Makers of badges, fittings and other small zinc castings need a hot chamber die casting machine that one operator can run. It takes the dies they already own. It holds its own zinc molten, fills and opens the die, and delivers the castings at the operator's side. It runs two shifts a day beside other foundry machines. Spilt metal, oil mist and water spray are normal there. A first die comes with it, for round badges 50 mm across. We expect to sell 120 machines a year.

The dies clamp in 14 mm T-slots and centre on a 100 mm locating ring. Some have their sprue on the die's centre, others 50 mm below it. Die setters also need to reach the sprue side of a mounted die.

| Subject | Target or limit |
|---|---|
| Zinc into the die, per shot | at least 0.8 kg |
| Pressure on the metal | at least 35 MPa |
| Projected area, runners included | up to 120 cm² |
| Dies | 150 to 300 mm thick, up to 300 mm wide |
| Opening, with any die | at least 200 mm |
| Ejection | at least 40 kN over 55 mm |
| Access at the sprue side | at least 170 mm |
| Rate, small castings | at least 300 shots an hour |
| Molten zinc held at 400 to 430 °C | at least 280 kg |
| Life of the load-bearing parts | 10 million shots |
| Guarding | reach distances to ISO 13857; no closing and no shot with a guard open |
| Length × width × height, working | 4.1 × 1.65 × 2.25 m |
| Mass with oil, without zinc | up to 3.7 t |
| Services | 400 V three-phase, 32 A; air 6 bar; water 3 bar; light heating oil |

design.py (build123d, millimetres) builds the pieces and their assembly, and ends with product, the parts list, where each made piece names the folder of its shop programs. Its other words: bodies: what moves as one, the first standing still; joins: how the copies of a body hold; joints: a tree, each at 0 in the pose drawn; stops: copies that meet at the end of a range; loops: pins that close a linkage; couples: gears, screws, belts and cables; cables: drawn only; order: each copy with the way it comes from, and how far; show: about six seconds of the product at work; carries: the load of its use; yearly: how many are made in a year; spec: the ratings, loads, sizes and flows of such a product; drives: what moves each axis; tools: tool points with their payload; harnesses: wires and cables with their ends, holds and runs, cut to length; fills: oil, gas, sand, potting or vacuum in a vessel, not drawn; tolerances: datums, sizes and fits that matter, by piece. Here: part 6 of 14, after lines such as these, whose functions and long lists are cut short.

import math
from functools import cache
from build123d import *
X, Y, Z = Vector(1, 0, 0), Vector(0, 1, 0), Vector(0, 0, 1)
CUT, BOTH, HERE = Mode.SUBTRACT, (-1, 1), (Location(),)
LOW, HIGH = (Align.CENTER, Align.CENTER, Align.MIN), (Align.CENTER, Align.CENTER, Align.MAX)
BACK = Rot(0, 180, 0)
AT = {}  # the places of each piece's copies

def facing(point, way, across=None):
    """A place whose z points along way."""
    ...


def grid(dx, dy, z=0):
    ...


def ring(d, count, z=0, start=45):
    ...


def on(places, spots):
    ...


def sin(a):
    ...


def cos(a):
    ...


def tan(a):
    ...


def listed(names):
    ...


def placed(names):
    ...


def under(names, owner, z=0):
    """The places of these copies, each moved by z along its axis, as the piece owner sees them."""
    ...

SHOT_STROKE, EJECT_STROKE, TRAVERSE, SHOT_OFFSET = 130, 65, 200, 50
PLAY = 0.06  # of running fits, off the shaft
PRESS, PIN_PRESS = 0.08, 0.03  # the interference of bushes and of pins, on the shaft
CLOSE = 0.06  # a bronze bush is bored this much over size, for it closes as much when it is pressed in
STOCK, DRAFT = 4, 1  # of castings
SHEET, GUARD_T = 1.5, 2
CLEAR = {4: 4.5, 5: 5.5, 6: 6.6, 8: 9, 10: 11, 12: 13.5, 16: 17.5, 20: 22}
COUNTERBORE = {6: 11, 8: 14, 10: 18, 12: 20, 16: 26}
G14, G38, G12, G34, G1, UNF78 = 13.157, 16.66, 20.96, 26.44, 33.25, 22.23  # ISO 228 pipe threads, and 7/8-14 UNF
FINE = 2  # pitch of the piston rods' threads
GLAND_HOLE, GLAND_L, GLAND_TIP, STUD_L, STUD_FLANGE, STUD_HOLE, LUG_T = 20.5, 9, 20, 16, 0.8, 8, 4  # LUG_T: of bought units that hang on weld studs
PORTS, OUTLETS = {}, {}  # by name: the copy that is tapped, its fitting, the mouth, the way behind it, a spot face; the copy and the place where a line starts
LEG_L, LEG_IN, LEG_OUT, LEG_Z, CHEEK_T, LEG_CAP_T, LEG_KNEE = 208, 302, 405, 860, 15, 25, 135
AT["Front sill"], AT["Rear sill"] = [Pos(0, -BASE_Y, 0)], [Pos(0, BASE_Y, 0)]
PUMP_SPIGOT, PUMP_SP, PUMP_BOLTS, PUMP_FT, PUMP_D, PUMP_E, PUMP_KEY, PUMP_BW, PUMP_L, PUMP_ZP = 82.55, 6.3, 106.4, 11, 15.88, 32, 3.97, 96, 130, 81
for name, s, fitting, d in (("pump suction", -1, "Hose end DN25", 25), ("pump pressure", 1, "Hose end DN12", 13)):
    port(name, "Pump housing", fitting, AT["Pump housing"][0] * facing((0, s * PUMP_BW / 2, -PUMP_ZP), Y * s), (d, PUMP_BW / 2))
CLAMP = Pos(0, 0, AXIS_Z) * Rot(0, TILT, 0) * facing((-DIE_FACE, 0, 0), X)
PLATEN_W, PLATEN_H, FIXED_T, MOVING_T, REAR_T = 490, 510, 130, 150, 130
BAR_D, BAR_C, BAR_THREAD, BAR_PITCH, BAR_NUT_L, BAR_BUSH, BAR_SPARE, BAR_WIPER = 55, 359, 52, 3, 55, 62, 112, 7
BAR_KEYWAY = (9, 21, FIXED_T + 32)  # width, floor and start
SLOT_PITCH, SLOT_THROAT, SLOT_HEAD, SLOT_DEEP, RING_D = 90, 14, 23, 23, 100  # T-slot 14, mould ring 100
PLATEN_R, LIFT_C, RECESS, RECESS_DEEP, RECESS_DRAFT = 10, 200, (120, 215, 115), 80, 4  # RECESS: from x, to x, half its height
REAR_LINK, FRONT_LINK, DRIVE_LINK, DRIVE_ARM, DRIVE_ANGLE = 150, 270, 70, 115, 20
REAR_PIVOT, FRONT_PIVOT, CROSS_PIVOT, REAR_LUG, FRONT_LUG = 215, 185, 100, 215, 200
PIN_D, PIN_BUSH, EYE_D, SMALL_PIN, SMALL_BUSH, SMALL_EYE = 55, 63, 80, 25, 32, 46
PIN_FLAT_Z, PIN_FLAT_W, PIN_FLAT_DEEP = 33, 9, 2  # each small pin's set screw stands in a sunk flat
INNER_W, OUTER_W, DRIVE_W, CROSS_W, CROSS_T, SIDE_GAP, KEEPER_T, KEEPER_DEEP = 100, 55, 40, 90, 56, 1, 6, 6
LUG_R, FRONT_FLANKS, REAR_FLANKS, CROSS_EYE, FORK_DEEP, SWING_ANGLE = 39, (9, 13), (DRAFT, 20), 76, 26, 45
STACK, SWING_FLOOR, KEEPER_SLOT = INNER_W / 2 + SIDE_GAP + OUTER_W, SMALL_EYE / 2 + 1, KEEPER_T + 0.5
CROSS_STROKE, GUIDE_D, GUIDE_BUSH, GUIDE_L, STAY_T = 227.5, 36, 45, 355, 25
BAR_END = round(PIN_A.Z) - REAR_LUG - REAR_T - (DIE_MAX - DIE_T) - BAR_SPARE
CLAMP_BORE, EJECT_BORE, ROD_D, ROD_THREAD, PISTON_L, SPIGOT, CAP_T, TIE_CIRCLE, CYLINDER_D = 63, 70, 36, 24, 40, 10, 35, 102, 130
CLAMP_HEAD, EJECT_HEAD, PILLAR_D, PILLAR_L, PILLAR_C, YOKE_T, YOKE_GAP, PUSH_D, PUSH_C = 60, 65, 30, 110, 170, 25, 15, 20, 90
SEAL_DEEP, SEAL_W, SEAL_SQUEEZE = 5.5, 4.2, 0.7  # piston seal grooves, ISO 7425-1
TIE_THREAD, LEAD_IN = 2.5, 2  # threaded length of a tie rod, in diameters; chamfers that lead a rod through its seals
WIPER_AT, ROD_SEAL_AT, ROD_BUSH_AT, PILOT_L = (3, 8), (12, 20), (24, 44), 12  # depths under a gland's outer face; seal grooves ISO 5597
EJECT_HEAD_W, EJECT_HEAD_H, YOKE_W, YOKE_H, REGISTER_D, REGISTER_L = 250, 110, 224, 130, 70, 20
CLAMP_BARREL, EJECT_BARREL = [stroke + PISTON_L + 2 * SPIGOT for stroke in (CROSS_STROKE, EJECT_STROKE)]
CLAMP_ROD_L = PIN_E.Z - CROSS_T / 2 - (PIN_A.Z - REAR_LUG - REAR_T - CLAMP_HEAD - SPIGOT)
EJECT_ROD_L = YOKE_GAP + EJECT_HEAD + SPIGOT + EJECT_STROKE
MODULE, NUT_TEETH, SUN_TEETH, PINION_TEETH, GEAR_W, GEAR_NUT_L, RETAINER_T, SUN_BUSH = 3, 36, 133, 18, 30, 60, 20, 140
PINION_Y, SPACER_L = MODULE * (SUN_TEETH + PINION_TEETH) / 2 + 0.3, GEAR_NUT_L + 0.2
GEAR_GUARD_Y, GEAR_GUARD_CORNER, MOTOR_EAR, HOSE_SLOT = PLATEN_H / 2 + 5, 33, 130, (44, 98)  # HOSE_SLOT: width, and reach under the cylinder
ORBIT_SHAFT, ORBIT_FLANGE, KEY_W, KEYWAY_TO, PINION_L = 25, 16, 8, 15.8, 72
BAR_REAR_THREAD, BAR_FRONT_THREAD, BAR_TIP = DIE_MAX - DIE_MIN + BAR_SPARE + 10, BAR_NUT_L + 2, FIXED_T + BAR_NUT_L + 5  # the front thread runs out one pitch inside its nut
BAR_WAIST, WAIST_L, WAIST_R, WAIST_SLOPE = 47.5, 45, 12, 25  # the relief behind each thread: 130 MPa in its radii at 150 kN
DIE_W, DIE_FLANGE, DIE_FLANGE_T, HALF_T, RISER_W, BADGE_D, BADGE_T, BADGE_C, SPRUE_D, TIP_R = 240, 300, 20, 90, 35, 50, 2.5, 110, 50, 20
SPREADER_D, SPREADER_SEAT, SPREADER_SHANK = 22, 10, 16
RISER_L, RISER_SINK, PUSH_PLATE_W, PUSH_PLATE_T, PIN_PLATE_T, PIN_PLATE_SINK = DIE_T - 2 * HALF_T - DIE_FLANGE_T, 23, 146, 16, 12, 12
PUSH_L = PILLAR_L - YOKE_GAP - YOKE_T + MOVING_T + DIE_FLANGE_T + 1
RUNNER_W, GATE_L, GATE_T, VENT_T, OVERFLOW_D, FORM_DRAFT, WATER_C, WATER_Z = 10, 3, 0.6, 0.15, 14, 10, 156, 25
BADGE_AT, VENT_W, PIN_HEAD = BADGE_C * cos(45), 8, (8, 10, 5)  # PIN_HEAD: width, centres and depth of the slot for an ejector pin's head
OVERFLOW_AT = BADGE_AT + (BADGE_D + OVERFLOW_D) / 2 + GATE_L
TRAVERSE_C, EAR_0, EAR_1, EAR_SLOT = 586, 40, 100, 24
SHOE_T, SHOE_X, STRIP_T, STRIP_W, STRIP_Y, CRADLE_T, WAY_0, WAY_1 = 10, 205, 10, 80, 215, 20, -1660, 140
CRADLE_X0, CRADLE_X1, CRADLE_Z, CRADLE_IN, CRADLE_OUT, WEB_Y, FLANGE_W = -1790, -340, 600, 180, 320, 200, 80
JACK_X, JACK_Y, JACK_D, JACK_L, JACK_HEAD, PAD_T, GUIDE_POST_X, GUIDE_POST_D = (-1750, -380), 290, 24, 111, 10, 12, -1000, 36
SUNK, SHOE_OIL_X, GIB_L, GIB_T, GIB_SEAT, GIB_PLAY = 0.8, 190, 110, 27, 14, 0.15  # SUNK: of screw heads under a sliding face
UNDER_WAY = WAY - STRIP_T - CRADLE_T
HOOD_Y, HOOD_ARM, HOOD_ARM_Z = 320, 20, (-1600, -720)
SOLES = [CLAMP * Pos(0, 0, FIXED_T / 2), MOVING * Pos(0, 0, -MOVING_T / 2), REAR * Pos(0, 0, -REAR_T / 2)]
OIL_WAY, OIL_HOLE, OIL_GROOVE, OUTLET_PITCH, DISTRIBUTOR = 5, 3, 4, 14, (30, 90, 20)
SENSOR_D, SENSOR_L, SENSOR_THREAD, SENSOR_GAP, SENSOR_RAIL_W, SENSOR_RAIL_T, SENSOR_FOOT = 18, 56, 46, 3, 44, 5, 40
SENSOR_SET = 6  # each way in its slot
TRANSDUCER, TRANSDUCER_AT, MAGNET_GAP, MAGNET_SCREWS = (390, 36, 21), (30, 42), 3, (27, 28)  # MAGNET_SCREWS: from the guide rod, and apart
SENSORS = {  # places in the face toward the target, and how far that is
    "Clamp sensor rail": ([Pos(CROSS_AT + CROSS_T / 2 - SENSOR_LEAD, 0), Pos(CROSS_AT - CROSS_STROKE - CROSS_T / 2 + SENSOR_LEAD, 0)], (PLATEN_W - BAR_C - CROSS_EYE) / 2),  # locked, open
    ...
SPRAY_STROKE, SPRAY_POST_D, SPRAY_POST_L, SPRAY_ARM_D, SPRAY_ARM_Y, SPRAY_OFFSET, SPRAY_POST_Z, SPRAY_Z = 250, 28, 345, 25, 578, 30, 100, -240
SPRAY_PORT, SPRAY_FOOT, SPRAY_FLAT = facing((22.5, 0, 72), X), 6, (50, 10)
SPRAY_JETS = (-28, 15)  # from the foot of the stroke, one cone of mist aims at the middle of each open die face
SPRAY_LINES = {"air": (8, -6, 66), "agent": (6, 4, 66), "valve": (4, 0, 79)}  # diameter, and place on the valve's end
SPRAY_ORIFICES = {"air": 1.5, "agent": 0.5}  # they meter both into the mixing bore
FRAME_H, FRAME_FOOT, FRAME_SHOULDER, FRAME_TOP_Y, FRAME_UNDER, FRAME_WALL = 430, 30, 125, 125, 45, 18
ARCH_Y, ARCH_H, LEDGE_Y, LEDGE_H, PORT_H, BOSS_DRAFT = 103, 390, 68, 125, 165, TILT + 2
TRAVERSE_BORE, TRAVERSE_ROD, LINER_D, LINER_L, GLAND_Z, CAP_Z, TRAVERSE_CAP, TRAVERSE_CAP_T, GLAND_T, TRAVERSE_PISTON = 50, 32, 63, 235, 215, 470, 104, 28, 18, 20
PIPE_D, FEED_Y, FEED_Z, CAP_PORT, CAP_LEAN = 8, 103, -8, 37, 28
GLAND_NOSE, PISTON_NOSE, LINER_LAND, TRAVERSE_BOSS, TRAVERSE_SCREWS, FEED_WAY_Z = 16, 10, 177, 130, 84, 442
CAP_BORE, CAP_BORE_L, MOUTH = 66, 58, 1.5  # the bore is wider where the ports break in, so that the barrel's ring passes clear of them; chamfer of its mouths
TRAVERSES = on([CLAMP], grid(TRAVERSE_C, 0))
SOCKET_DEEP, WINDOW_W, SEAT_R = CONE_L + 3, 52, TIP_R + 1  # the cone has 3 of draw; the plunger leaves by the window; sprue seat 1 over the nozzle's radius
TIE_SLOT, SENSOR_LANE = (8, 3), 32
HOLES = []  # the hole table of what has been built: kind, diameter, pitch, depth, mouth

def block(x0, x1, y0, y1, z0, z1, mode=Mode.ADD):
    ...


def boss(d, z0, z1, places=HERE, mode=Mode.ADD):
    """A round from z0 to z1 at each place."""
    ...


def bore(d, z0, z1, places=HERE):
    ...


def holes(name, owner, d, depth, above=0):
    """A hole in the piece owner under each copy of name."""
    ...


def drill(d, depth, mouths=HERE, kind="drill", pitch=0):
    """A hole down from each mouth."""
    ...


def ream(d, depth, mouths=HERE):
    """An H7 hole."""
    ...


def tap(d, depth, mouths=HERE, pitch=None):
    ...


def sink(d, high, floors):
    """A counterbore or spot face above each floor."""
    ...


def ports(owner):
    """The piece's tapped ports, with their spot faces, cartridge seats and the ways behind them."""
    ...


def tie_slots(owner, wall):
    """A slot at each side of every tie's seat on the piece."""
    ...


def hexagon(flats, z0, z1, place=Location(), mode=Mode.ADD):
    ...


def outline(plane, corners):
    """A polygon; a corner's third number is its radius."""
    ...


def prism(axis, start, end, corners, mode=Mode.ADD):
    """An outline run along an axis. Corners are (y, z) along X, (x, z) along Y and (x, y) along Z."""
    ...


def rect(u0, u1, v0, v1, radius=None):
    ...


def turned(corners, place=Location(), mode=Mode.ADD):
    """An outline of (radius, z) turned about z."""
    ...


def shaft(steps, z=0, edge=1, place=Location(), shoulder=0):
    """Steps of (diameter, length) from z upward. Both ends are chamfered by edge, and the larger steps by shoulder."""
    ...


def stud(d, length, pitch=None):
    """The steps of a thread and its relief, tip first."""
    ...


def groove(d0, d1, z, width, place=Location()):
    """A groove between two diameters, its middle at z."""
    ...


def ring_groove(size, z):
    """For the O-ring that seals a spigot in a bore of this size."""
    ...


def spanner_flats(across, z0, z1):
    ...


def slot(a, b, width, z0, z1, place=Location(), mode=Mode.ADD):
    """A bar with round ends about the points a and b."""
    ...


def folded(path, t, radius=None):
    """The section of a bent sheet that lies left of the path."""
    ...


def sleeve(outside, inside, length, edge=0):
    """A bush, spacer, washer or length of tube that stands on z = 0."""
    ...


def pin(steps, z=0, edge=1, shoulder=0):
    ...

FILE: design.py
def make_cradle_foot():
    with BuildPart() as foot:
        block(CRADLE_X0, CRADLE_X1, CRADLE_IN - CRADLE_OUT, 0, -CRADLE_T / 2, CRADLE_T / 2)
        tap(JACK_D, CRADLE_T, under("Jack lock nut-1, Jack lock nut-3", "Cradle foot"))
        ream(GUIDE_POST_D, CRADLE_T, under("Post collar-1", "Cradle foot", -SHOT_OFFSET))
        tap(6, CRADLE_T, on([AT["Cradle foot"][1].inverse()], on(placed("Sensor rail screw-7..8"), [BACK * Pos(0, 0, SENSOR_RAIL_T + CRADLE_T)])))
    return foot.part


def make_cradle_web():
    rear, front = [(CLAMP * Pos(0, UNDER_WAY, z)).position for z in (WAY_0, WAY_1)]
    sole = CRADLE_Z + CRADLE_T
    with BuildPart() as web:
        prism(Y, -CRADLE_T / 2, CRADLE_T / 2, [(CRADLE_X0, sole), (front.X, sole), (front.X, front.Z), (rear.X, rear.Z), (rear.X, rear.Z - 60), (CRADLE_X0 - 110, sole + 110, 60)])
    return web.part


def make_cradle_flange():
    with BuildPart() as flange:
        block(-FLANGE_W / 2, FLANGE_W / 2, -CRADLE_T / 2, CRADLE_T / 2, WAY_0, WAY_1)
        tap(8, CRADLE_T, under("Wear strip screw-1..6", "Cradle flange", SUNK - STRIP_T))
    return flange.part


def make_cradle_rib():
    with BuildPart() as rib:
        prism(X, -6, 6, [(0, 0), (0, 85), (-60, 85), (-90, 55), (-90, 0)])
    return rib.part


def make_cradle_tie():
    with BuildPart() as tie:
        Box(CRADLE_T, 2 * WEB_Y - CRADLE_T, 60, align=LOW)
    return tie.part


def sunk_holes(deep, mouths):
    """For M8 countersunk screws whose heads lie under a sliding face."""
    r = 1.12 * 8 + SUNK
    drill(CLEAR[8], deep, mouths)
    for mouth in mouths:
        HOLES.append(("countersink", 2 * r, 0, r, mouth))
        turned([(0, -r), (r, 0), (0, 0)], mouth, CUT)


def make_wear_strip():
    with BuildPart() as strip:
        Box(STRIP_W, WAY_1 - WAY_0, STRIP_T, align=HIGH)
        sunk_holes(STRIP_T, under("Wear strip screw-1..6", "Wear strip", SUNK))
    return strip.part


def make_hood_arm():
    with BuildPart() as arm:
        Box(HOOD_ARM, HOOD_ARM, HOOD_Y - 2 - WEB_Y - CRADLE_T / 2, align=HIGH)
        tap(8, 24)
    return arm.part


def make_shoe():
    with BuildPart() as shoe:
        Box(60, 120, SHOE_T, align=LOW)
        slot((-20, 0), (20, 0), 6, SHOE_T - 1.5, SHOE_T, mode=CUT)  # oil groove
        drill(OIL_WAY, SHOE_T, [Pos(SHOE_OIL_X - SHOE_X, 0, SHOE_T)])
        sunk_holes(SHOE_T, under("Shoe screw-1..2", "Shoe", SUNK))
    return shoe.part


def make_gib():  # hooks under the wear strip
    lip = STRIP_Y + STRIP_W / 2 - PLATEN_W / 2 + GIB_PLAY
    with BuildPart() as gib:
        block(-GIB_L / 2, GIB_L / 2, -21, 50, 0, GIB_T)
        block(-GIB_L / 2, GIB_L / 2, -STRIP_T - GIB_PLAY, 2, 0, lip, CUT)
        sink(COUNTERBORE[12], GIB_T - GIB_SEAT, under("Gib screw-1..2", "Gib"))
        drill(CLEAR[12], GIB_T, under("Gib screw-1..2", "Gib", GIB_T - GIB_SEAT))
    return gib.part


def platen_outline(stock=0):
    return rect(-PLATEN_W / 2 - stock, PLATEN_W / 2 + stock, -PLATEN_H / 2 - stock, PLATEN_H / 2 + stock, PLATEN_R + stock)


def ear_outline(stock=0):
    """The fixed platen with the ears that the traverse rods pull on."""
    x, reach, low, high = PLATEN_W / 2 + stock, TRAVERSE_C / 2 + 35 + stock, -SHOT_OFFSET - 45 - stock, 45 + stock
    _, below, above, _ = platen_outline(stock)
    half = [below, (x, low, 20 - stock), (reach, low, 25 + stock), (reach, high, 25 + stock), (x, high, 20 - stock), above]
    return half + [(-c[0], *c[1:]) for c in half[::-1]]


def lug_outline(y, root, eye, flanks):
    """From a platen's cast face at root round an eye at (y, eye); its outer and inner flank lean by these angles."""
    (a, b), high, s, up = flanks, abs(eye - root), math.copysign(1, y), math.copysign(1, eye - root)
    tip = (y + s * LUG_R * (sin(b) - sin(a)) / sin(a + b), eye + up * LUG_R * (cos(a) + cos(b)) / sin(a + b), LUG_R)
    outer, inner = y + s * (LUG_R + high * sin(a)) / cos(a), y - s * (LUG_R + high * sin(b)) / cos(b)
    return [(outer, root - up * STOCK), (outer, root), tip, (inner, root, 30), (0, root), (0, root - up * STOCK)]


def t_slot_outline(y, inward):
    half = [(SLOT_THROAT / 2, 0), (SLOT_THROAT / 2, SLOT_THROAT), (SLOT_HEAD / 2, SLOT_THROAT), (SLOT_HEAD / 2, SLOT_DEEP)]
    return [(y + s * u, inward * v) for s in BOTH for u, v in half[::-s]]


# ---- Platens and bars


def platen(name, k):
    """What the three platens share: holes for the shoes and their oil, for two lifting eyes, and their ports."""
    middle = AT[name][0].inverse() * SOLES[k]
    tap(8, 16, under(f"Shoe screw-{4 * k + 1}..{4 * k + 4}", name, SUNK - SHOE_T))
    drill(OIL_GROOVE, 50 if name == "Moving platen" else 15, on([middle], [facing((s * SHOE_OIL_X, -PLATEN_H / 2, 0), -Y) for s in BOTH]))
    tap(20, 38, on([middle], [facing((s * LIFT_C / 2, PLATEN_H / 2, 0), Y) for s in BOTH]))
    ports(name)


def make_fixed_platen():
    with BuildPart() as casting:
        prism(Z, 0, FIXED_T, platen_outline())
        prism(Z, EAR_0, EAR_1, ear_outline())
        for y in (-SLOT_PITCH, 0, SLOT_PITCH):
            prism(X, -PLATEN_W / 2, PLATEN_W / 2, t_slot_outline(y, 1), CUT)
        slot((0, 0), (0, -SHOT_OFFSET), RING_D, 0, FIXED_T, mode=CUT)
        for place in grid(TRAVERSE_C, 0):
            slot((0, 0), (0, -SHOT_OFFSET), EAR_SLOT, EAR_0, EAR_1, place, CUT)
        ream(BAR_D, FIXED_T, grid(BAR_C, BAR_C, FIXED_T))
        tap(8, 20, under("Nut lock screw", "Fixed platen", 10 - BAR_NUT_L))
        tap(12, 33, under("Gib screw-1..4", "Fixed platen", -GIB_SEAT))
        tap(20, 38, under("Sprayer post", "Fixed platen"))
        platen("Fixed platen", 0)
    return casting.part


def recess(s):
    """Lightens the moving platen beside its lugs."""
    with BuildPart() as room:
        extrude(outline(Plane.XY.offset(-MOVING_T - STOCK), rect(*sorted((s * RECESS[0], s * RECESS[1])), -RECESS[2], RECESS[2], 30)), RECESS_DEEP, taper=RECESS_DRAFT)
        fillet(room.edges().group_by(Axis.Z)[-1], 15)
    return room.part


def make_moving_platen():
    eye = -MOVING_T - FRONT_LUG
    with BuildPart() as casting:
        for s in BOTH:  # lugs
            prism(X, -INNER_W / 2, INNER_W / 2, lug_outline(s * FRONT_PIVOT, -MOVING_T - STOCK, eye, FRONT_FLANKS))
        prism(Z, eye - EYE_D, 0, platen_outline(), Mode.INTERSECT)
        prism(Z, -MOVING_T, 0, platen_outline())
        add([recess(s) for s in BOTH], mode=CUT)
        for y in (-SLOT_PITCH, 0, SLOT_PITCH):
            prism(X, -PLATEN_W / 2, PLATEN_W / 2, t_slot_outline(y, -1), CUT)
        ream(BAR_BUSH, MOVING_T, grid(BAR_C, BAR_C))
        ream(PIN_BUSH, INNER_W, [facing((INNER_W / 2, s * FRONT_PIVOT, eye), X) for s in BOTH])
        drill(PUSH_D + 1, MOVING_T + STOCK, grid(0, PUSH_C))
        tap(16, 31, on([BACK], grid(PILLAR_C, 0, MOVING_T)))
        tap(5, 14, under("Distributor screw-3..4", "Moving platen", -DISTRIBUTOR[2] / 2))
        platen("Moving platen", 1)
    return casting.part


def make_rear_platen():
    with BuildPart() as casting:
        for s in BOTH:  # lugs
            for side in BOTH:
                prism(X, side * (STACK - OUTER_W), side * STACK, lug_outline(s * REAR_PIVOT, STOCK, REAR_LUG, REAR_FLANKS))
        prism(Z, 0, REAR_LUG + EYE_D, platen_outline(), Mode.INTERSECT)
        prism(Z, -REAR_T, 0, platen_outline())
        ream(BAR_D, REAR_T, on([BACK], grid(BAR_C, BAR_C, REAR_T)))
        ream(REGISTER_D, REAR_T, [BACK * Pos(0, 0, REAR_T)])
        ream(PIN_D, 2 * STACK, [facing((STACK, s * REAR_PIVOT, REAR_LUG), X) for s in BOTH])
        tap(ROD_THREAD, 44, grid(BAR_C, 0))
        tap(12, 26, under("Clamp tie rod, Retainer spacer", "Rear platen"))
        tap(8, 19, under("Keeper bolt-1..4, Keeper bolt-13..16", "Rear platen", -KEEPER_T))
        tap(5, 14, under("Distributor screw-1..2", "Rear platen", -DISTRIBUTOR[2] / 2))
        tap(6, 15, under("Sensor rail screw-1..2", "Rear platen", -SENSOR_RAIL_T))
        tap(12, 33, under("Gib screw-5..8", "Rear platen", -GIB_SEAT))
        platen("Rear platen", 2)
    return casting.part


def bar_keyway():
    wide, _, start = BAR_KEYWAY
    return rect(-wide / 2, wide / 2, start, start + BAR_NUT_L, 4)


def bar_end(thread):
    """The outline of a thread and its relief, from the tip."""
    crest, waist, plain = BAR_THREAD / 2, BAR_WAIST / 2, (BAR_D - PLAY) / 2
    fall, rise = [(r - waist) / tan(WAIST_SLOPE) for r in (crest, plain)]
    return [(0, 0), (crest - 2, 0), (crest, 2), (crest, thread), (waist, thread + fall, WAIST_R), (waist, thread + WAIST_L - rise, WAIST_R), (plain, thread + WAIST_L)]


def make_tie_bar():  # nitrided all over, threads included, for they take 0 to 150 kN at every shot
    with BuildPart() as bar:
        turned([(r, BAR_END + z, *radius) for r, z, *radius in bar_end(BAR_REAR_THREAD)] + [(r, BAR_TIP - z, *radius) for r, z, *radius in bar_end(BAR_FRONT_THREAD)[::-1]])
        prism(Y, BAR_KEYWAY[1], BAR_D, bar_keyway(), CUT)
    return bar.part


def make_tie_bar_nut():
    with BuildPart() as nut:
        add(sleeve(96, BAR_THREAD, BAR_NUT_L, 1.5))
        sink(COUNTERBORE[8], 10, under("Nut lock screw-1..2", "Tie bar nut"))
        drill(CLEAR[8], BAR_NUT_L, under("Nut lock screw-1..2", "Tie bar nut", 10))
        drill(CLEAR[8], 12, ring(70, 2, BAR_NUT_L))  # for a pin spanner
        tap(8, 24, under("Key screw-1", "Tie bar nut", 15))
    return nut.part


def oiled_bush(seat, inside, long):
    """Oil runs round its outside and through one hole into the groove round its bore."""
    with BuildPart() as bush:
        add(sleeve(seat + PRESS, inside + CLOSE, long, 1))
        groove(seat - 2, seat + 1, long / 2, OIL_GROOVE)
        groove(inside, inside + 2, long / 2, OIL_GROOVE)
        drill(OIL_HOLE, (seat - inside) / 2, [facing((0, seat / 2, long / 2), Y)])
    return bush.part


def make_platen_bush():
    return oiled_bush(BAR_BUSH, BAR_D, MOVING_T - 2 * BAR_WIPER - 2)


# ---- Toggle


def swing_room(pin_at=0):
    """The plan of the rear link's fork, in which the drive link swings."""
    gap = DRIVE_W / 2 + SIDE_GAP
    return rect(pin_at - SMALL_EYE / 2 - 7, pin_at + EYE_D, -gap, gap, 10.5)


def make_rear_link():
    arm, half = under("Link pin-1", "Rear link")[0], INNER_W / 2
    with BuildPart() as link:
        with BuildSketch() as plan:
            SlotCenterPoint((REAR_LINK / 2, 0), (REAR_LINK, 0), EYE_D)
            with Locations(arm.position):
                Circle(28)
            fillet([v for v in plan.vertices() if abs(v.Y - EYE_D / 2) < 0.1 and 1 < v.X < REAR_LINK - 1], 11)
        extrude(amount=half, both=True)
        extrude(outline(Plane(arm * facing((0, -SWING_FLOOR, 0), Y)), swing_room()), EYE_D, mode=CUT)
        ream(PIN_BUSH, INNER_W, [Pos(x, 0, half) for x in (0, REAR_LINK)])
        ream(SMALL_PIN, INNER_W, [arm * Pos(0, 0, half)])
        tap(8, 18, under("Pin set screw-1", "Rear link", 3.5 + PIN_FLAT_DEEP))
    return link.part


def make_front_link():
    with BuildPart() as link:
        slot((0, 0), (FRONT_LINK, 0), EYE_D, -OUTER_W, 0)
        ream(PIN_D, OUTER_W, [Pos(0, 0), Pos(FRONT_LINK, 0)])
        tap(8, 19, under("Keeper bolt-5..6, Keeper bolt-9..10", "Front link", -KEEPER_T))
    return link.part


def make_drive_link():
    with BuildPart() as link:
        slot((0, 0), (DRIVE_LINK, 0), SMALL_EYE, -DRIVE_W / 2, DRIVE_W / 2)
        ream(SMALL_BUSH, DRIVE_W, [Pos(x, 0, DRIVE_W / 2) for x in (0, DRIVE_LINK)])
        drill(OIL_WAY, DRIVE_LINK + 10, [facing((-SMALL_EYE / 2, 0, 0), -X)])  # oil from bush to bush; the first bush shuts its mouth
    return link.part


def crosshead_casting():
    with BuildPart() as casting:
        with BuildSketch() as plan:
            RectangleRounded(CROSS_W, 2 * (CROSS_PIVOT + FORK_DEEP), 8)
            Rectangle(BAR_C, 50)
            with Locations(*grid(BAR_C, 0)):
                Circle(CROSS_EYE / 2)
            fillet([v for v in plan.vertices() if abs(abs(v.Y) - 25) < 0.1], 20)
        extrude(amount=CROSS_T / 2 + STOCK, both=True, taper=DRAFT)
    return casting.part


def make_crosshead():
    with BuildPart() as casting:
        add(crosshead_casting())
        Box(2 * BAR_C, BAR_C, CROSS_T, mode=Mode.INTERSECT)
        for s in BOTH:
            block(-DRIVE_W / 2 - SIDE_GAP, DRIVE_W / 2 + SIDE_GAP, s * (CROSS_PIVOT - FORK_DEEP), s * BAR_C, -CROSS_T, CROSS_T, CUT)
        ream(GUIDE_BUSH, CROSS_T, grid(BAR_C, 0, CROSS_T / 2))
        drill(ROD_THREAD + 0.5, CROSS_T, [Pos(0, 0, CROSS_T / 2)])
        ream(SMALL_PIN, CROSS_W, [facing((CROSS_W / 2, s * CROSS_PIVOT, 0), X) for s in BOTH])
        tap(8, 16, under("Pin set screw-3..4", "Crosshead", 1.5 + PIN_FLAT_DEEP))
        tap(4, 13, under("Magnet screw", "Crosshead", -LUG_T))
        ports("Crosshead")
    return casting.part


def make_toggle_pin():
    end = STACK + KEEPER_T + 8
    with BuildPart() as piece:
        shaft([(PIN_D - PLAY, 2 * end)], -end, 2)
        for s in BOTH:
            block(PIN_D / 2 - KEEPER_DEEP, PIN_D, -PIN_D, PIN_D, s * STACK, s * (STACK + KEEPER_SLOT), CUT)  # keeper slots
        drill(OIL_HOLE, PIN_D / 2, [facing((0, PIN_D / 2, 0), Y)])
        ports("Toggle pin")
    return piece.part


def make_toggle_bush():
    return oiled_bush(PIN_BUSH, PIN_D, INNER_W)


def make_keeper_plate():
    with BuildPart() as keeper:
        prism(Z, 0, KEEPER_T, rect(0, 32, -30, 30, 3))
        drill(CLEAR[8], KEEPER_T, under("Keeper bolt-1..2", "Keeper plate"))
    return keeper.part


def pin_flat():
    block(-SMALL_PIN, SMALL_PIN, SMALL_PIN / 2 - PIN_FLAT_DEEP, SMALL_PIN, PIN_FLAT_Z - PIN_FLAT_W / 2, PIN_FLAT_Z + PIN_FLAT_W / 2, CUT)


def make_link_pin():
    with BuildPart() as piece:
        shaft([(SMALL_PIN - PLAY, INNER_W)], -INNER_W / 2)
        pin_flat()
    return piece.part


def make_crosshead_pin():
    with BuildPart() as piece:
        shaft([(SMALL_PIN - PLAY, CROSS_W)], -CROSS_W / 2)
        pin_flat()
        drill(OIL_HOLE, SMALL_PIN / 2, [facing((0, SMALL_PIN / 2, 0), Y)])
        ports("Crosshead pin")
    return piece.part


def make_drive_link_bush():
    with BuildPart() as bush:
        add(sleeve(SMALL_BUSH + PRESS, SMALL_PIN + CLOSE, DRIVE_W, 0.5))
        groove(SMALL_PIN, SMALL_PIN + 2, DRIVE_W / 2, OIL_GROOVE)
        drill(OIL_HOLE, (SMALL_BUSH - SMALL_PIN) / 2, [facing((SMALL_BUSH / 2 + PRESS, 0, DRIVE_W / 2), X)])
    return bush.part


def make_set_screw(d=8):
    with BuildPart() as screw:
        shaft([(d, 12)], -12, d / 8)
        hexagon(d / 2, -d / 2, 0, mode=CUT)
    return screw.part


def make_guide_rod():
    with BuildPart() as rod:
        shaft([*stud(ROD_THREAD, 34), (50, 18), (GUIDE_D - PLAY, GUIDE_L - 18), (ROD_THREAD, STAY_T + 26)], -34, 2, shoulder=1)
        spanner_flats(46, 0, 18)
    return rod.part


def make_guide_rod_stay():  # rides on two tie bars
    with BuildPart() as stay:
        slot((0, -BAR_C / 2), (0, BAR_C / 2), CROSS_EYE, 0, STAY_T)
        ream(BAR_D + 5, STAY_T, grid(0, BAR_C, STAY_T))
        drill(ROD_THREAD + 0.5, STAY_T, [Pos(0, 0, STAY_T)])
    return stay.part


def make_crosshead_bush():
    return oiled_bush(GUIDE_BUSH, GUIDE_D, CROSS_T)


# ---- Clamp and ejector cylinders


def seal_groove(size, z):
    groove(size - 2 * SEAL_DEEP, size, z, SEAL_W)


def gland(rod, long, face=Location()):
    """A rod's way through a cylinder head, down from its outer face: grooves for wiper and seal, the bush's seat, and room for the oil."""
    bore(rod + 0.4, -long, 0, [face])
    for d, (start, end) in ((rod + 8, WIPER_AT), (rod + 10, ROD_SEAL_AT), (rod + 8, ROD_BUSH_AT), (rod + 12, (ROD_BUSH_AT[1], long + 1))):
        bore(d, -end, -start, [face])


def make_rod_bush(rod=ROD_D):
    return sleeve(rod + 8 + PRESS, rod + CLOSE, ROD_BUSH_AT[1] - ROD_BUSH_AT[0], 0.8)


def make_piston_seal(size):
    with BuildPart() as seal:
        turned(rect(size / 2 - SEAL_DEEP - SEAL_SQUEEZE, size / 2, -SEAL_W / 2, SEAL_W / 2))
        chamfer(seal.edges().filter_by(GeomType.CIRCLE), 1.4)
    return seal.part


def piston(name, size, long, thread, rod_side):
    """It centres on the rod's pilot, and a set screw locks its thread."""
    with BuildPart() as piece:
        shaft([(size - PLAY, long)], -long)
        seal_groove(size, -long / 2)
        bore(thread, -long, 0)
        turned([(0, -PILOT_L), (thread / 2 + 1, -PILOT_L), (thread / 2 + 1, -1.5), (thread / 2 + 1.8, 0), (0, 0)], rod_side, CUT)
        screw = f"Piston set screw-{listed('Clamp piston, Ejector piston, Shot piston').index(name) + 1}"
        tap(8, (size - thread) / 2 + 2, under(screw, name, (size - thread) / 2 - 12))
    return piece.part


def piston_end(thread, long):
    """A rod's steps within its piston, tip first."""
    return [*stud(thread, long - PILOT_L - 1, FINE), (thread + 2 - PLAY, PILOT_L - 1)]


def piston_rod(long, end):
    with BuildPart() as rod:
        shaft([*piston_end(ROD_THREAD, PISTON_L), (ROD_D - PLAY, long), *end], 2 - PISTON_L, 2, shoulder=LEAD_IN)
        ring_groove(ROD_THREAD + 2, -PILOT_L / 2)
        spanner_flats(32, long - 13, long)
    return rod.part


def cylinder_cap(name, size):
    with BuildPart() as cap:
        shaft([(CYLINDER_D, CAP_T), (size - PLAY, SPIGOT)], -CAP_T, shoulder=1)
        ring_groove(size, SPIGOT / 2)
        drill(20, SPIGOT + CAP_T / 2 + 6, [Pos(0, 0, SPIGOT)])
        drill(CLEAR[12], CAP_T, ring(TIE_CIRCLE, 4))
        ports(name)
    return cap.part


def make_clamp_cylinder_head():  # its journal carries the sun gear
    with BuildPart() as head:
        steps = [(CLAMP_BORE - PLAY, SPIGOT), (CYLINDER_D + 20, CLAMP_HEAD - GEAR_W - 0.4), (CYLINDER_D - 0.1, GEAR_W + 0.4), (REGISTER_D - PLAY, REGISTER_L)]
        shaft(steps, -CLAMP_HEAD - SPIGOT, shoulder=0.5)
        ring_groove(CLAMP_BORE, -CLAMP_HEAD - SPIGOT / 2)
        gland(ROD_D, REGISTER_L + CLAMP_HEAD + SPIGOT, Pos(0, 0, REGISTER_L))
        drill(CLEAR[12], CLAMP_HEAD, ring(TIE_CIRCLE, 4))
        ports("Clamp cylinder head")
    return head.part


def make_clamp_barrel():
    return sleeve(CLAMP_BORE + 13, CLAMP_BORE, CLAMP_BARREL, 1)


def make_clamp_cylinder_cap():
    return cylinder_cap("Clamp cylinder cap", CLAMP_BORE)


def make_clamp_piston():
    return piston("Clamp piston", CLAMP_BORE, PISTON_L, ROD_THREAD, Location())


def make_clamp_piston_rod():
    return piston_rod(CLAMP_ROD_L, [(ROD_THREAD, CROSS_T + 25)])


def make_clamp_tie_rod():
    return pin([(12, CLAMP_HEAD + CLAMP_BARREL + CAP_T + 34)], -20, 1.2)


def make_ejector_pillar():
    with BuildPart() as pillar:
        shaft([(16, EJECT_HEAD + 18), (PILLAR_D - PLAY, PILLAR_L), *stud(16, 25)[::-1]], -EJECT_HEAD - 18, 1.5, shoulder=1)
        spanner_flats(27, 0, 13)
    return pillar.part


def make_ejector_head():
    with BuildPart() as head:
        Box(EJECT_HEAD_W, EJECT_HEAD_H, EJECT_HEAD, align=HIGH)
        shaft([(EJECT_BORE - PLAY, 2 * SPIGOT)], -EJECT_HEAD - SPIGOT)
        ring_groove(EJECT_BORE, -EJECT_HEAD - SPIGOT / 2)
        gland(ROD_D, EJECT_HEAD + SPIGOT)
        drill(CLEAR[16], EJECT_HEAD, grid(PILLAR_C, 0))
        tap(12, 26, under("Ejector tie rod", "Ejector head"))
        tap(6, 15, under("Sensor rail screw-3..4", "Ejector head", -SENSOR_RAIL_T))
        ports("Ejector head")
    return head.part


def make_ejector_barrel():
    return sleeve(EJECT_BORE + 13, EJECT_BORE, EJECT_BARREL, 1)


def make_ejector_cap():
    return cylinder_cap("Ejector cap", EJECT_BORE)


def make_ejector_piston():
    return piston("Ejector piston", EJECT_BORE, PISTON_L, ROD_THREAD, Location())


def make_ejector_piston_rod():
    return piston_rod(EJECT_ROD_L, stud(ROD_THREAD, YOKE_T - 1, FINE)[::-1])


def make_ejector_tie_rod():
    return pin([(12, EJECT_BARREL + CAP_T + 34)], -20, 1.2)


def make_ejector_yoke():
    with BuildPart() as yoke:
        prism(Z, 0, YOKE_T, rect(-YOKE_W / 2, YOKE_W / 2, -YOKE_H / 2, YOKE_H / 2, 25))
        tap(ROD_THREAD, YOKE_T, [Pos(0, 0, YOKE_T)], FINE)
        ream(PILLAR_D + 4, YOKE_T, grid(PILLAR_C, 0, YOKE_T))
        drill(CLEAR[12], YOKE_T, grid(0, PUSH_C, YOKE_T))
    return yoke.part


def make_push_rod():
    with BuildPart() as rod:
        shaft([(12, YOKE_T + 13), (PUSH_D, PUSH_L), *stud(12, PUSH_PLATE_T - 1)[::-1]], -YOKE_T - 13, 1.2, shoulder=0.5)
        spanner_flats(17, 8, 22)
    return rod.part


# ---- Die height drive


def gear_teeth(teeth):
    """Involute teeth of 20 degrees, from z = 0 down."""
    pitch = MODULE * teeth / 2
    base, root, tip = pitch * cos(20), pitch - 1.25 * MODULE, pitch + MODULE

    def roll(r):
        angle = math.acos(min(base / r, 1))
        return math.degrees(math.tan(angle) - angle)

    def point(r, k, side):
        angle = 360 * k / teeth + side * (90 / teeth + roll(pitch) - roll(r))
        return Vector(r * cos(angle), r * sin(angle))

    foot, edges = max(base, root), []
    for k in range(teeth):
        for side in BOTH:
            edges.append(Edge.make_spline([point(foot + (tip - foot) * i / 4, k, side) for i in range(5)]))
            if foot > root:
                edges.append(Edge.make_line(point(root, k, side), point(foot, k, side)))
        edges += [Edge.make_line(point(tip, k, -1), point(tip, k, 1)), Edge.make_line(point(root, k, 1), point(root, k + 1, -1))]
    extrude(Face(Wire(edges)), GEAR_W, dir=-Z)


def make_gear_nut():
    with BuildPart() as nut:
        gear_teeth(NUT_TEETH)
        shaft([(80, GEAR_NUT_L - 5)], -GEAR_NUT_L)
        bore(BAR_THREAD, -GEAR_NUT_L, 0)
    return nut.part


def make_sun_gear():
    with BuildPart() as gear:
        gear_teeth(SUN_TEETH)
        bore(SUN_BUSH, -GEAR_W, 0)
        bore(80, -GEAR_W, 0, ring(265, 6))
    return gear.part


def make_sun_gear_bush():
    return sleeve(SUN_BUSH + PRESS, CYLINDER_D + CLOSE, GEAR_W, 1)


def make_pinion():
    with BuildPart() as pinion:
        gear_teeth(PINION_TEETH)
        shaft([(46, PINION_L - 5)], -PINION_L)
        bore(ORBIT_SHAFT, -PINION_L, 0)
        block(0, KEYWAY_TO, -KEY_W / 2, KEY_W / 2, -PINION_L, 0, CUT)  # keyway DIN 6885
        tap(8, 9, under("Pinion screw", "Pinion", -4.5))
    return pinion.part


def make_retainer_spacer():
    return sleeve(24, CLEAR[12], SPACER_L, 0.5)


def make_retainer_plate():
    with BuildPart() as plate:
        prism(Z, 0, RETAINER_T, rect(-PLATEN_W / 2, PLATEN_W / 2, -PLATEN_H / 2, PLATEN_H / 2, 50))
        boss(MOTOR_EAR, 0, RETAINER_T, [Pos(0, PINION_Y)])
        bore(CYLINDER_D + 24, 0, RETAINER_T)
        slot((0, 0), (0, -HOSE_SLOT[1]), HOSE_SLOT[0], 0, RETAINER_T, mode=CUT)
        bore(BAR_D + 4, 0, RETAINER_T, grid(BAR_C, BAR_C))
        ream(PUMP_SPIGOT, RETAINER_T, under("Orbit motor", "Retainer plate"))  # SAE A mount
        tap(12, RETAINER_T, under("Orbit motor screw", "Retainer plate", -ORBIT_FLANGE))
        tap(6, RETAINER_T, under("Sensor rail screw-5..6", "Retainer plate", -SENSOR_RAIL_T))
        tap(6, RETAINER_T, under("Sensor box screw-1..2", "Retainer plate", -LUG_T))
        tap(6, 15, under("Gear guard screw", "Retainer plate", -GUARD_T))
        drill(CLEAR[12], RETAINER_T, under("Retainer screw", "Retainer plate"))
    return plate.part


def make_gear_guard():  # two halves close the gap between rear platen and retainer plate
    half = [(1, GEAR_GUARD_Y), (PLATEN_W / 2 - GEAR_GUARD_CORNER, GEAR_GUARD_Y), (PLATEN_W / 2, GEAR_GUARD_Y - GEAR_GUARD_CORNER)]
    with BuildPart() as guard:
        prism(Z, 1 - GEAR_NUT_L, RETAINER_T, folded(half + [(x, -y) for x, y in half[::-1]], GUARD_T))
        block(0, MOTOR_EAR / 2 - 5, -PLATEN_H, PLATEN_H, -1, RETAINER_T, CUT)
        holes("Gear guard screw", "Gear guard", CLEAR[6], GUARD_T)
    return guard.part


def make_orbit_motor():
    with BuildPart() as motor:
        slot((-PUMP_BOLTS / 2, 0), (PUMP_BOLTS / 2, 0), 32, 0, ORBIT_FLANGE)
        shaft([(PUMP_SPIGOT, 135 + PUMP_SP)], -PUMP_SP)
        block(-32, 32, -50, 0, 30, 80)  # port pad
        ports("Orbit motor")
        bore(ORBIT_SHAFT + 0.2, -PUMP_SP, 40)
        holes("Orbit motor screw", "Orbit motor", CLEAR[12], ORBIT_FLANGE)
    return motor.part


def make_orbit_motor_shaft():
    with BuildPart() as rotor:
        shaft([(ORBIT_SHAFT - PLAY / 2, 94.5)], -119.5)
        block(0, KEYWAY_TO - 0.3, (PLAY - KEY_W) / 2, (KEY_W - PLAY) / 2, -62, -30)
    return rotor.part


# ---- Die


def make_cover_die():
    with BuildPart() as half:
        Box(DIE_W, DIE_W, HALF_T, align=HIGH)
        Box(DIE_FLANGE, DIE_W, DIE_FLANGE_T, align=HIGH)
        ream(SPRUE_D, HALF_T, [BACK * Pos(0, 0, HALF_T)])
        ream(16, HALF_T, on(under("Die guide pin", "Cover die"), [BACK]))
        drill(CLEAR[12], DIE_FLANGE_T, on(under("T nut-1..4", "Cover die"), [BACK]))
        tap(12, 26, [facing((0, DIE_W / 2, -HALF_T / 2), Y)])  # lifting eye
        ports("Cover die")
    return half.part


def impression(place):
    """Along x from the sprue: runner, gate, badge, and the overflow behind it."""
    runner, lean = BADGE_AT - (BADGE_D + RUNNER_W) / 2 - GATE_L, BADGE_T * tan(FORM_DRAFT)
    for x, d in ((runner, RUNNER_W + 1), (BADGE_AT, BADGE_D), (OVERFLOW_AT, OVERFLOW_D)):
        turned([(0, -BADGE_T), (d / 2 - lean, -BADGE_T), (d / 2, 0), (0, 0)], place * Pos(x, 0), CUT)
    for end, wide, deep in ((runner, RUNNER_W, BADGE_T), (OVERFLOW_AT, RUNNER_W - 2, GATE_T)):
        low = wide / 2 - deep * tan(FORM_DRAFT)
        extrude(outline(Plane(place * Plane.YZ.location), [(-wide / 2, 0), (-low, -deep), (low, -deep), (wide / 2, 0)]), end, mode=CUT)


def make_sprue_bush():
    with BuildPart() as bush:
        shaft([(SPRUE_D + PRESS, HALF_T), (RING_D - PLAY, 10)], -HALF_T, 0.5)
        turned([(0, -HALF_T), (14, -HALF_T), (5, -10), (5, 10), (0, 10)], mode=CUT)
        with Locations((0, 0, SEAT_R)):
            Sphere(SEAT_R, mode=CUT)
    return bush.part

def make_ejector_die():
    pins = [Pos(place.position.X, place.position.Y) for place in under("Ejector pin", "Ejector die")]
    with BuildPart() as half:
        Box(DIE_W, DIE_W, HALF_T, align=HIGH)
        for place in ring(0, 4):
            impression(place)
            x, y, _ = (place * Pos(OVERFLOW_AT, 0)).position
            block(x, math.copysign(DIE_W / 2, x), y - VENT_W / 2, y + VENT_W / 2, -VENT_T, 0, CUT)  # vent
        drill(8, HALF_T - 25, on(pins, [BACK * Pos(0, 0, HALF_T)]))
        ream(6, 25, pins)
        sink(SPREADER_D, SPREADER_SEAT, [Pos(0, 0, -SPREADER_SEAT)])
        ream(SPREADER_SHANK, HALF_T)
        ream(16, HALF_T, under("Die guide pin", "Ejector die"))
        tap(12, 30, under("Riser screw", "Ejector die", RISER_SINK - RISER_L))
        tap(12, 26, [facing((0, DIE_W / 2, -HALF_T / 2), Y)])  # lifting eye
        ports("Ejector die")
    return half.part


def make_spreader():  # the metal presses it onto its shoulder
    shank, seat = (SPREADER_SHANK + PIN_PRESS) / 2, (SPREADER_D - PLAY) / 2
    with BuildPart() as cone:
        turned([(0, -40), (shank - 1, -40), (shank, -39), (shank, -SPREADER_SEAT), (seat, -SPREADER_SEAT), (seat, 0), (4.5, 55, 3), (0, 55)])
    return cone.part


def make_die_guide_pin():
    return pin([(16 - PLAY, 65), (16 + PIN_PRESS, 45)], -65, 2)


def make_die_back_plate():
    with BuildPart() as plate:
        Box(DIE_FLANGE, DIE_W, DIE_FLANGE_T, align=LOW)
        drill(PUSH_D + 1, DIE_FLANGE_T, on([BACK], grid(0, PUSH_C)))
        drill(CLEAR[12], DIE_FLANGE_T, on(under("T nut-5..8", "Die back plate"), [BACK]) + under("Die screw", "Die back plate", 13))
        sink(COUNTERBORE[12], 13, under("Die screw", "Die back plate"))
    return plate.part


def make_die_riser():
    with BuildPart() as riser:
        Box(RISER_W, DIE_W, RISER_L, align=LOW)
        drill(CLEAR[12], RISER_L, under("Riser screw-3..4", "Die riser", RISER_SINK))
        sink(COUNTERBORE[12], RISER_SINK, under("Riser screw-3..4", "Die riser"))
        tap(12, 40, under("Die screw-3..4", "Die riser", 13 - DIE_FLANGE_T))
    return riser.part


def make_die_push_plate():
    with BuildPart() as plate:
        Box(PUSH_PLATE_W, DIE_W - 20, PUSH_PLATE_T, align=LOW)
        tap(12, PUSH_PLATE_T, on([BACK], grid(0, PUSH_C)))
        drill(CLEAR[6], PUSH_PLATE_T, under("Pin plate screw", "Die push plate", PIN_PLATE_SINK))
        sink(COUNTERBORE[6], PIN_PLATE_SINK, under("Pin plate screw", "Die push plate"))
    return plate.part


def make_die_pin_plate():
    heads = on(under("Ejector pin", "Die pin plate"), [BACK])
    with BuildPart() as plate:
        Box(PUSH_PLATE_W, DIE_W - 20, PIN_PLATE_T, align=LOW)
        drill(6.5, PIN_PLATE_T, heads)
        for place in under("Ejector pin", "Die pin plate"):
            slot((0, -PIN_HEAD[1] / 2), (0, PIN_HEAD[1] / 2), PIN_HEAD[0], 0, PIN_HEAD[2], place, CUT)
        tap(6, PIN_PLATE_T, under("Pin plate screw", "Die pin plate", PIN_PLATE_SINK - PUSH_PLATE_T))
    return plate.part


def make_ejector_pin():
    with BuildPart() as piece:
        shaft([(12, PIN_HEAD[2]), (5.97, RISER_L - 1 - PUSH_PLATE_T + HALF_T - BADGE_T - PIN_HEAD[2])], 0, 0.1)
        spanner_flats(PIN_HEAD[0] - 0.1, 0, PIN_HEAD[2])
    return piece.part


def make_t_nut():
    with BuildPart() as nut:
        block(-11, 11, -11, 11, -SLOT_THROAT - 8, -SLOT_THROAT)
        block(-11, 11, -6.8, 6.8, -SLOT_THROAT, 8 - SLOT_THROAT)
        bore(12, -SLOT_DEEP, 0)
    return nut.part

# ---- Lubrication and limit sensors


def make_oil_distributor():
    with BuildPart() as distributor:
        Box(*DISTRIBUTOR, align=LOW)
        for copy, mouth in OUTLETS.values():
            if copy == "Oil distributor-1":
                hexagon(9, -21, 0, AT["Oil distributor"][0].inverse() * mouth)
                bore(2.5, -12, 0, [AT["Oil distributor"][0].inverse() * mouth])
        boss(8, -DISTRIBUTOR[1] / 2 - 6, DISTRIBUTOR[1] / 2 + 6, [facing((0, 0, 10), Y)])
        holes("Distributor screw", "Oil distributor", CLEAR[5], DISTRIBUTOR[2])
        holes("Distributor screw", "Oil distributor", 9.5, 0, DISTRIBUTOR[2])
    return distributor.part


def make_limit_sensor():
    """Its sensing face is at z = 0."""
    with BuildPart() as sensor:
        shaft([(12, 9), (SENSOR_D - 1.4, SENSOR_L - SENSOR_THREAD - 9), (SENSOR_D, SENSOR_THREAD)], -SENSOR_L, 0)
        bore(8.4, -SENSOR_L, 9 - SENSOR_L)  # M12 male
        boss(1, -SENSOR_L, 9 - SENSOR_L, ring(5, 4))
    return sensor.part


def make_stroke_transducer():
    long, wide, high = TRANSDUCER
    with BuildPart() as profile:
        prism(X, 0, long, [(-wide / 2, 0), (-wide / 2, -high, 4), (wide / 2, -high, 4), (wide / 2, 0)])
        boss(12, 0, 10, [facing((15, wide / 2, -high / 2), Y)])  # M12 socket
        holes("Transducer screw", "Stroke transducer", 4, SENSOR_RAIL_T + 9)
    return profile.part


def make_position_magnet():
    reach, y = (PLATEN_W - BAR_C) / 2 - MAGNET_SCREWS[0] - TRANSDUCER[2] - MAGNET_GAP, -TRANSDUCER_AT[1]
    with BuildPart() as magnet:
        prism(Z, 0, LUG_T, rect(-6, 6, y, 20, 2))
        prism(Z, 0, 14, rect(-6, reach, y - 14, y + 14, 2))
        holes("Magnet screw", "Position magnet", CLEAR[4], LUG_T)
    return magnet.part


def sensor_slots(name):
    for spot in SENSORS[name][0]:
        slot((-SENSOR_SET, 0), (SENSOR_SET, 0), SENSOR_D + 0.5, 0, SENSOR_RAIL_T, spot, CUT)


def sensor_rail(name, screws, below=SENSOR_RAIL_W / 2, above=SENSOR_RAIL_W / 2):
    end = max(spot.position.X for spot in SENSORS[name][0]) + SENSOR_SET + 16
    prism(Z, 0, SENSOR_RAIL_T, rect(-62, end, -above, below, 5))
    sensor_slots(name)
    drill(CLEAR[6], SENSOR_RAIL_T, under(screws, name))


def make_clamp_sensor_rail():
    with BuildPart() as rail:
        sensor_rail("Clamp sensor rail", "Sensor rail screw-1..2", TRANSDUCER_AT[1] + TRANSDUCER[1] / 2, SENSOR_LANE + 16)
        tie_slots("Clamp sensor rail", SENSOR_RAIL_T)
        drill(CLEAR[4], SENSOR_RAIL_T, under("Transducer screw", "Clamp sensor rail"))
    return rail.part


def make_ejector_sensor_rail():
    with BuildPart() as rail:
        sensor_rail("Ejector sensor rail", "Sensor rail screw-3..4")
    return rail.part


def sensor_bracket(name, screws, slotted=False):
    spots, x, knee = SENSORS[name][0], SENSOR_RAIL_W / 2 + 3, 3 * SENSOR_RAIL_T
    reach, _, top = spots[-1].position
    with BuildPart() as bracket:
        prism(X, -x, x, folded([(-SENSOR_FOOT, 0), (0, 0), (0, knee)], SENSOR_RAIL_T))
        lean = [(x, knee + 10), (reach + x, top - 20)] if reach else []
        prism(Y, -SENSOR_RAIL_T, 0, [(-x, knee), (x, knee), *lean, (reach + x, top + 18, 5), (reach - x, top + 18, 5), *[(u - 2 * x, v) for u, v in lean[:1]]])
        if slotted:
            sensor_slots(name)
        else:
            bore(SENSOR_D + 0.5, 0, SENSOR_RAIL_T, spots)
        drill(CLEAR[6], SENSOR_RAIL_T, under(screws, name))
    return bracket.part


def make_height_sensor_bracket():
    return sensor_bracket("Height sensor bracket", "Sensor rail screw-5..6")


def make_nozzle_sensor_bracket():
    return sensor_bracket("Nozzle sensor bracket", "Sensor rail screw-7..8", slotted=True)


# ---- Sprayer


def make_sprayer_post():
    return pin([*stud(20, 30), (SPRAY_POST_D, SPRAY_POST_L)], -30, 1.5)


def make_sprayer_arm():
    end = SPRAY_Z - SPRAY_POST_Z + 28
    with BuildPart() as arm:
        shaft([(SPRAY_ARM_D, 40 - end)], end)
        block(-15, 15, SPRAY_FLAT[1], 15, end, end + SPRAY_FLAT[0], CUT)  # flat for the sprayer's foot
        tap(6, 14, under("Sprayer screw", "Sprayer arm", -SPRAY_FOOT))
    return arm.part


def make_cross_block():
    side, low = SPRAY_OFFSET + 25, -22
    with BuildPart() as piece:
        block(-18, side, low, 18, -20, 20)
        drill(SPRAY_ARM_D + 0.5, 40, [Pos(0, 0, 20)])
        drill(SPRAY_POST_D + 0.5, 18 - low, [facing((SPRAY_OFFSET, low, 0), -Y)])
        tap(10, 13, [facing((side, 0, 0), X), facing((0, low, 0), -Y)])
    return piece.part


def make_sprayer_cylinder():
    with BuildPart() as cylinder:
        prism(Z, 24, SPRAY_STROKE + 125, rect(-22.5, 22.5, -22.5, 22.5, 6))
        with Locations((0, 0, SPRAY_STROKE / 2 + 80)), PolarLocations(22.5, 4):
            Box(6, 5, SPRAY_STROKE + 40, mode=CUT)  # sensor slots
        prism(Y, -25, 25, [(-40, 18), (26, 18), (26, 0), (74, 0), (74, 12), (34, 12), (34, 40), (-24, 40), (-40, 25)])  # foot
        bore(G14, -10, 0, [SPRAY_PORT])
        bore(12.1, 18, SPRAY_STROKE + 100)
        bore(32, 50, SPRAY_STROKE + 70)
        holes("Sprayer screw", "Sprayer cylinder", CLEAR[6], SPRAY_FOOT)
        holes("Sprayer screw", "Sprayer cylinder", 11, 0, 6)
    return cylinder.part


def make_sprayer_valve():
    with BuildPart() as valve:
        prism(Y, -14, 14, rect(22.5, 100, 58, 86, 2))
        prism(Y, -12, 12, rect(45, 88, 84, 108, 3))  # coil
        boss(13, 42, 60, [Pos(x, 0) for x in (76, 92)])
        boss(G14, -6, 0, [SPRAY_PORT])
        bore(6, -6, 40, [SPRAY_PORT])
        block(56, 66, -10, 5, 63, 76, CUT)
        for name, orifice in SPRAY_ORIFICES.items():
            d, y, z = SPRAY_LINES[name]
            bore(d - 3, -31, 0, [facing((100, y, z), X)])
            bore(orifice, -40, 0, [facing((100, y, z), X)])
    return valve.part


def make_sprayer_rod():  # air and agent pass down its bore
    with BuildPart() as rod:
        shaft([(10, 12), (12, SPRAY_STROKE + 60), (31.9, 20)], -22, 0.5)
        bore(5, -22, SPRAY_STROKE + 46)
        bore(4, 0, 8, [facing((0, 0, SPRAY_STROKE + 42), X)])
    return rod.part


def make_spray_nozzle():
    with BuildPart() as nozzle:
        shaft([(8, 16), (16, 10), (24, 22), (16, 8)], -66, 2)
        bore(10, -25, -10)
        bore(3, -60, -10)
        bore(1.5, -12, 0, [Pos(0, 0, -58) * Rot(0, lean, 0) for lean in SPRAY_JETS])
    return nozzle.part


# ---- Injection frame and traverse cylinders


def frame_outline():
    """The frame's outline at the parting, with stock under its soles, on its ledges and on its top."""
    more = STOCK + 1.5
    half = [
        (ARCH_Y, ARCH_H, 25), (ARCH_Y, LEDGE_H + more, 4), (LEDGE_Y, LEDGE_H + more, 4), (LEDGE_Y, FRAME_UNDER, 8), (225, FRAME_UNDER, 20), (250, 28, 20), (LEG_IN, 28, 8),
        (LEG_IN, -more, 4), (LEG_OUT, -more, 4), (LEG_OUT, FRAME_SHOULDER, 30), (FRAME_TOP_Y - 5, FRAME_H + more, 20),
    ]
    return outline(Plane.YZ.offset(-LEG_L / 2), half + [(-c[0], *c[1:]) for c in half[::-1]])


def shoulder_room(k):
    """The room in a shoulder, round the bosses of the traverse cylinder and its ports."""
    s, axis = BOTH[k], [AT["Injection frame"][0].inverse() * TRAVERSES[k]]
    floor, side = FRAME_FOOT + 2, (TRAVERSE_C + TRAVERSE_BOSS) / 2 - 10
    corners = [(LEG_OUT + 60, floor, 10), (LEG_OUT + 60, FRAME_H + 60, 10), (ARCH_Y + 27, FRAME_H + 60, 10), (ARCH_Y + 27, 95, 20), (side, 95, 10), (side, floor, 10)]
    with BuildPart() as room:
        prism(X, FRAME_WALL - LEG_L, -FRAME_WALL, [(s * c[0], *c[1:]) for c in corners])
        ends = room.edges().group_by(Axis.X)
        fillet(ends[0] + ends[-1], 6)
        bore(TRAVERSE_BOSS, GLAND_Z, CAP_Z, axis)
        bore(24, -30, STOCK - 1, under(f"Pipe fitting-{k + 5}, Pipe fitting-{k + 7}", "Injection frame"))
        bore(26, 0, FEED_Y + 14, on(axis, [facing((0, 0, FEED_WAY_Z), Y)]))
    return room.part


def frame_casting(cored=True):
    seen = AT["Injection frame"][0].inverse()
    with BuildPart() as casting:
        extrude(frame_outline(), LEG_L / 2, both=True, taper=DRAFT)
        if cored:
            add([shoulder_room(k) for k in (0, 1)], mode=CUT)
        for d, long, faces in ((TRAVERSE_CAP + 2, 50, AT["Traverse gland"]), (TRAVERSE_CAP + 2, 12, AT["Traverse cap"]), (28, 10, on(AT["Cap pipe"], [Pos(0, FEED_Y, FEED_Z)]))):
            for face in faces:
                turned([(0, -long), (d / 2 + (long + STOCK) * tan(BOSS_DRAFT), -long), (d / 2, STOCK), (0, STOCK)], seen * face)
    return casting.part


def traverse_chamfers():
    """The lead-ins for the O-rings in the frame's two bores: diameter, width, mouths."""
    gland, step, cap = [under(name, "Injection frame", z) for name, z in (("Traverse gland", 0), ("Traverse cap", -CAP_BORE_L), ("Traverse cap", 0))]
    return [(LINER_D, MOUTH, gland), (LINER_D, (CAP_BORE - LINER_D) / 2, step), (CAP_BORE, MOUTH, cap)]
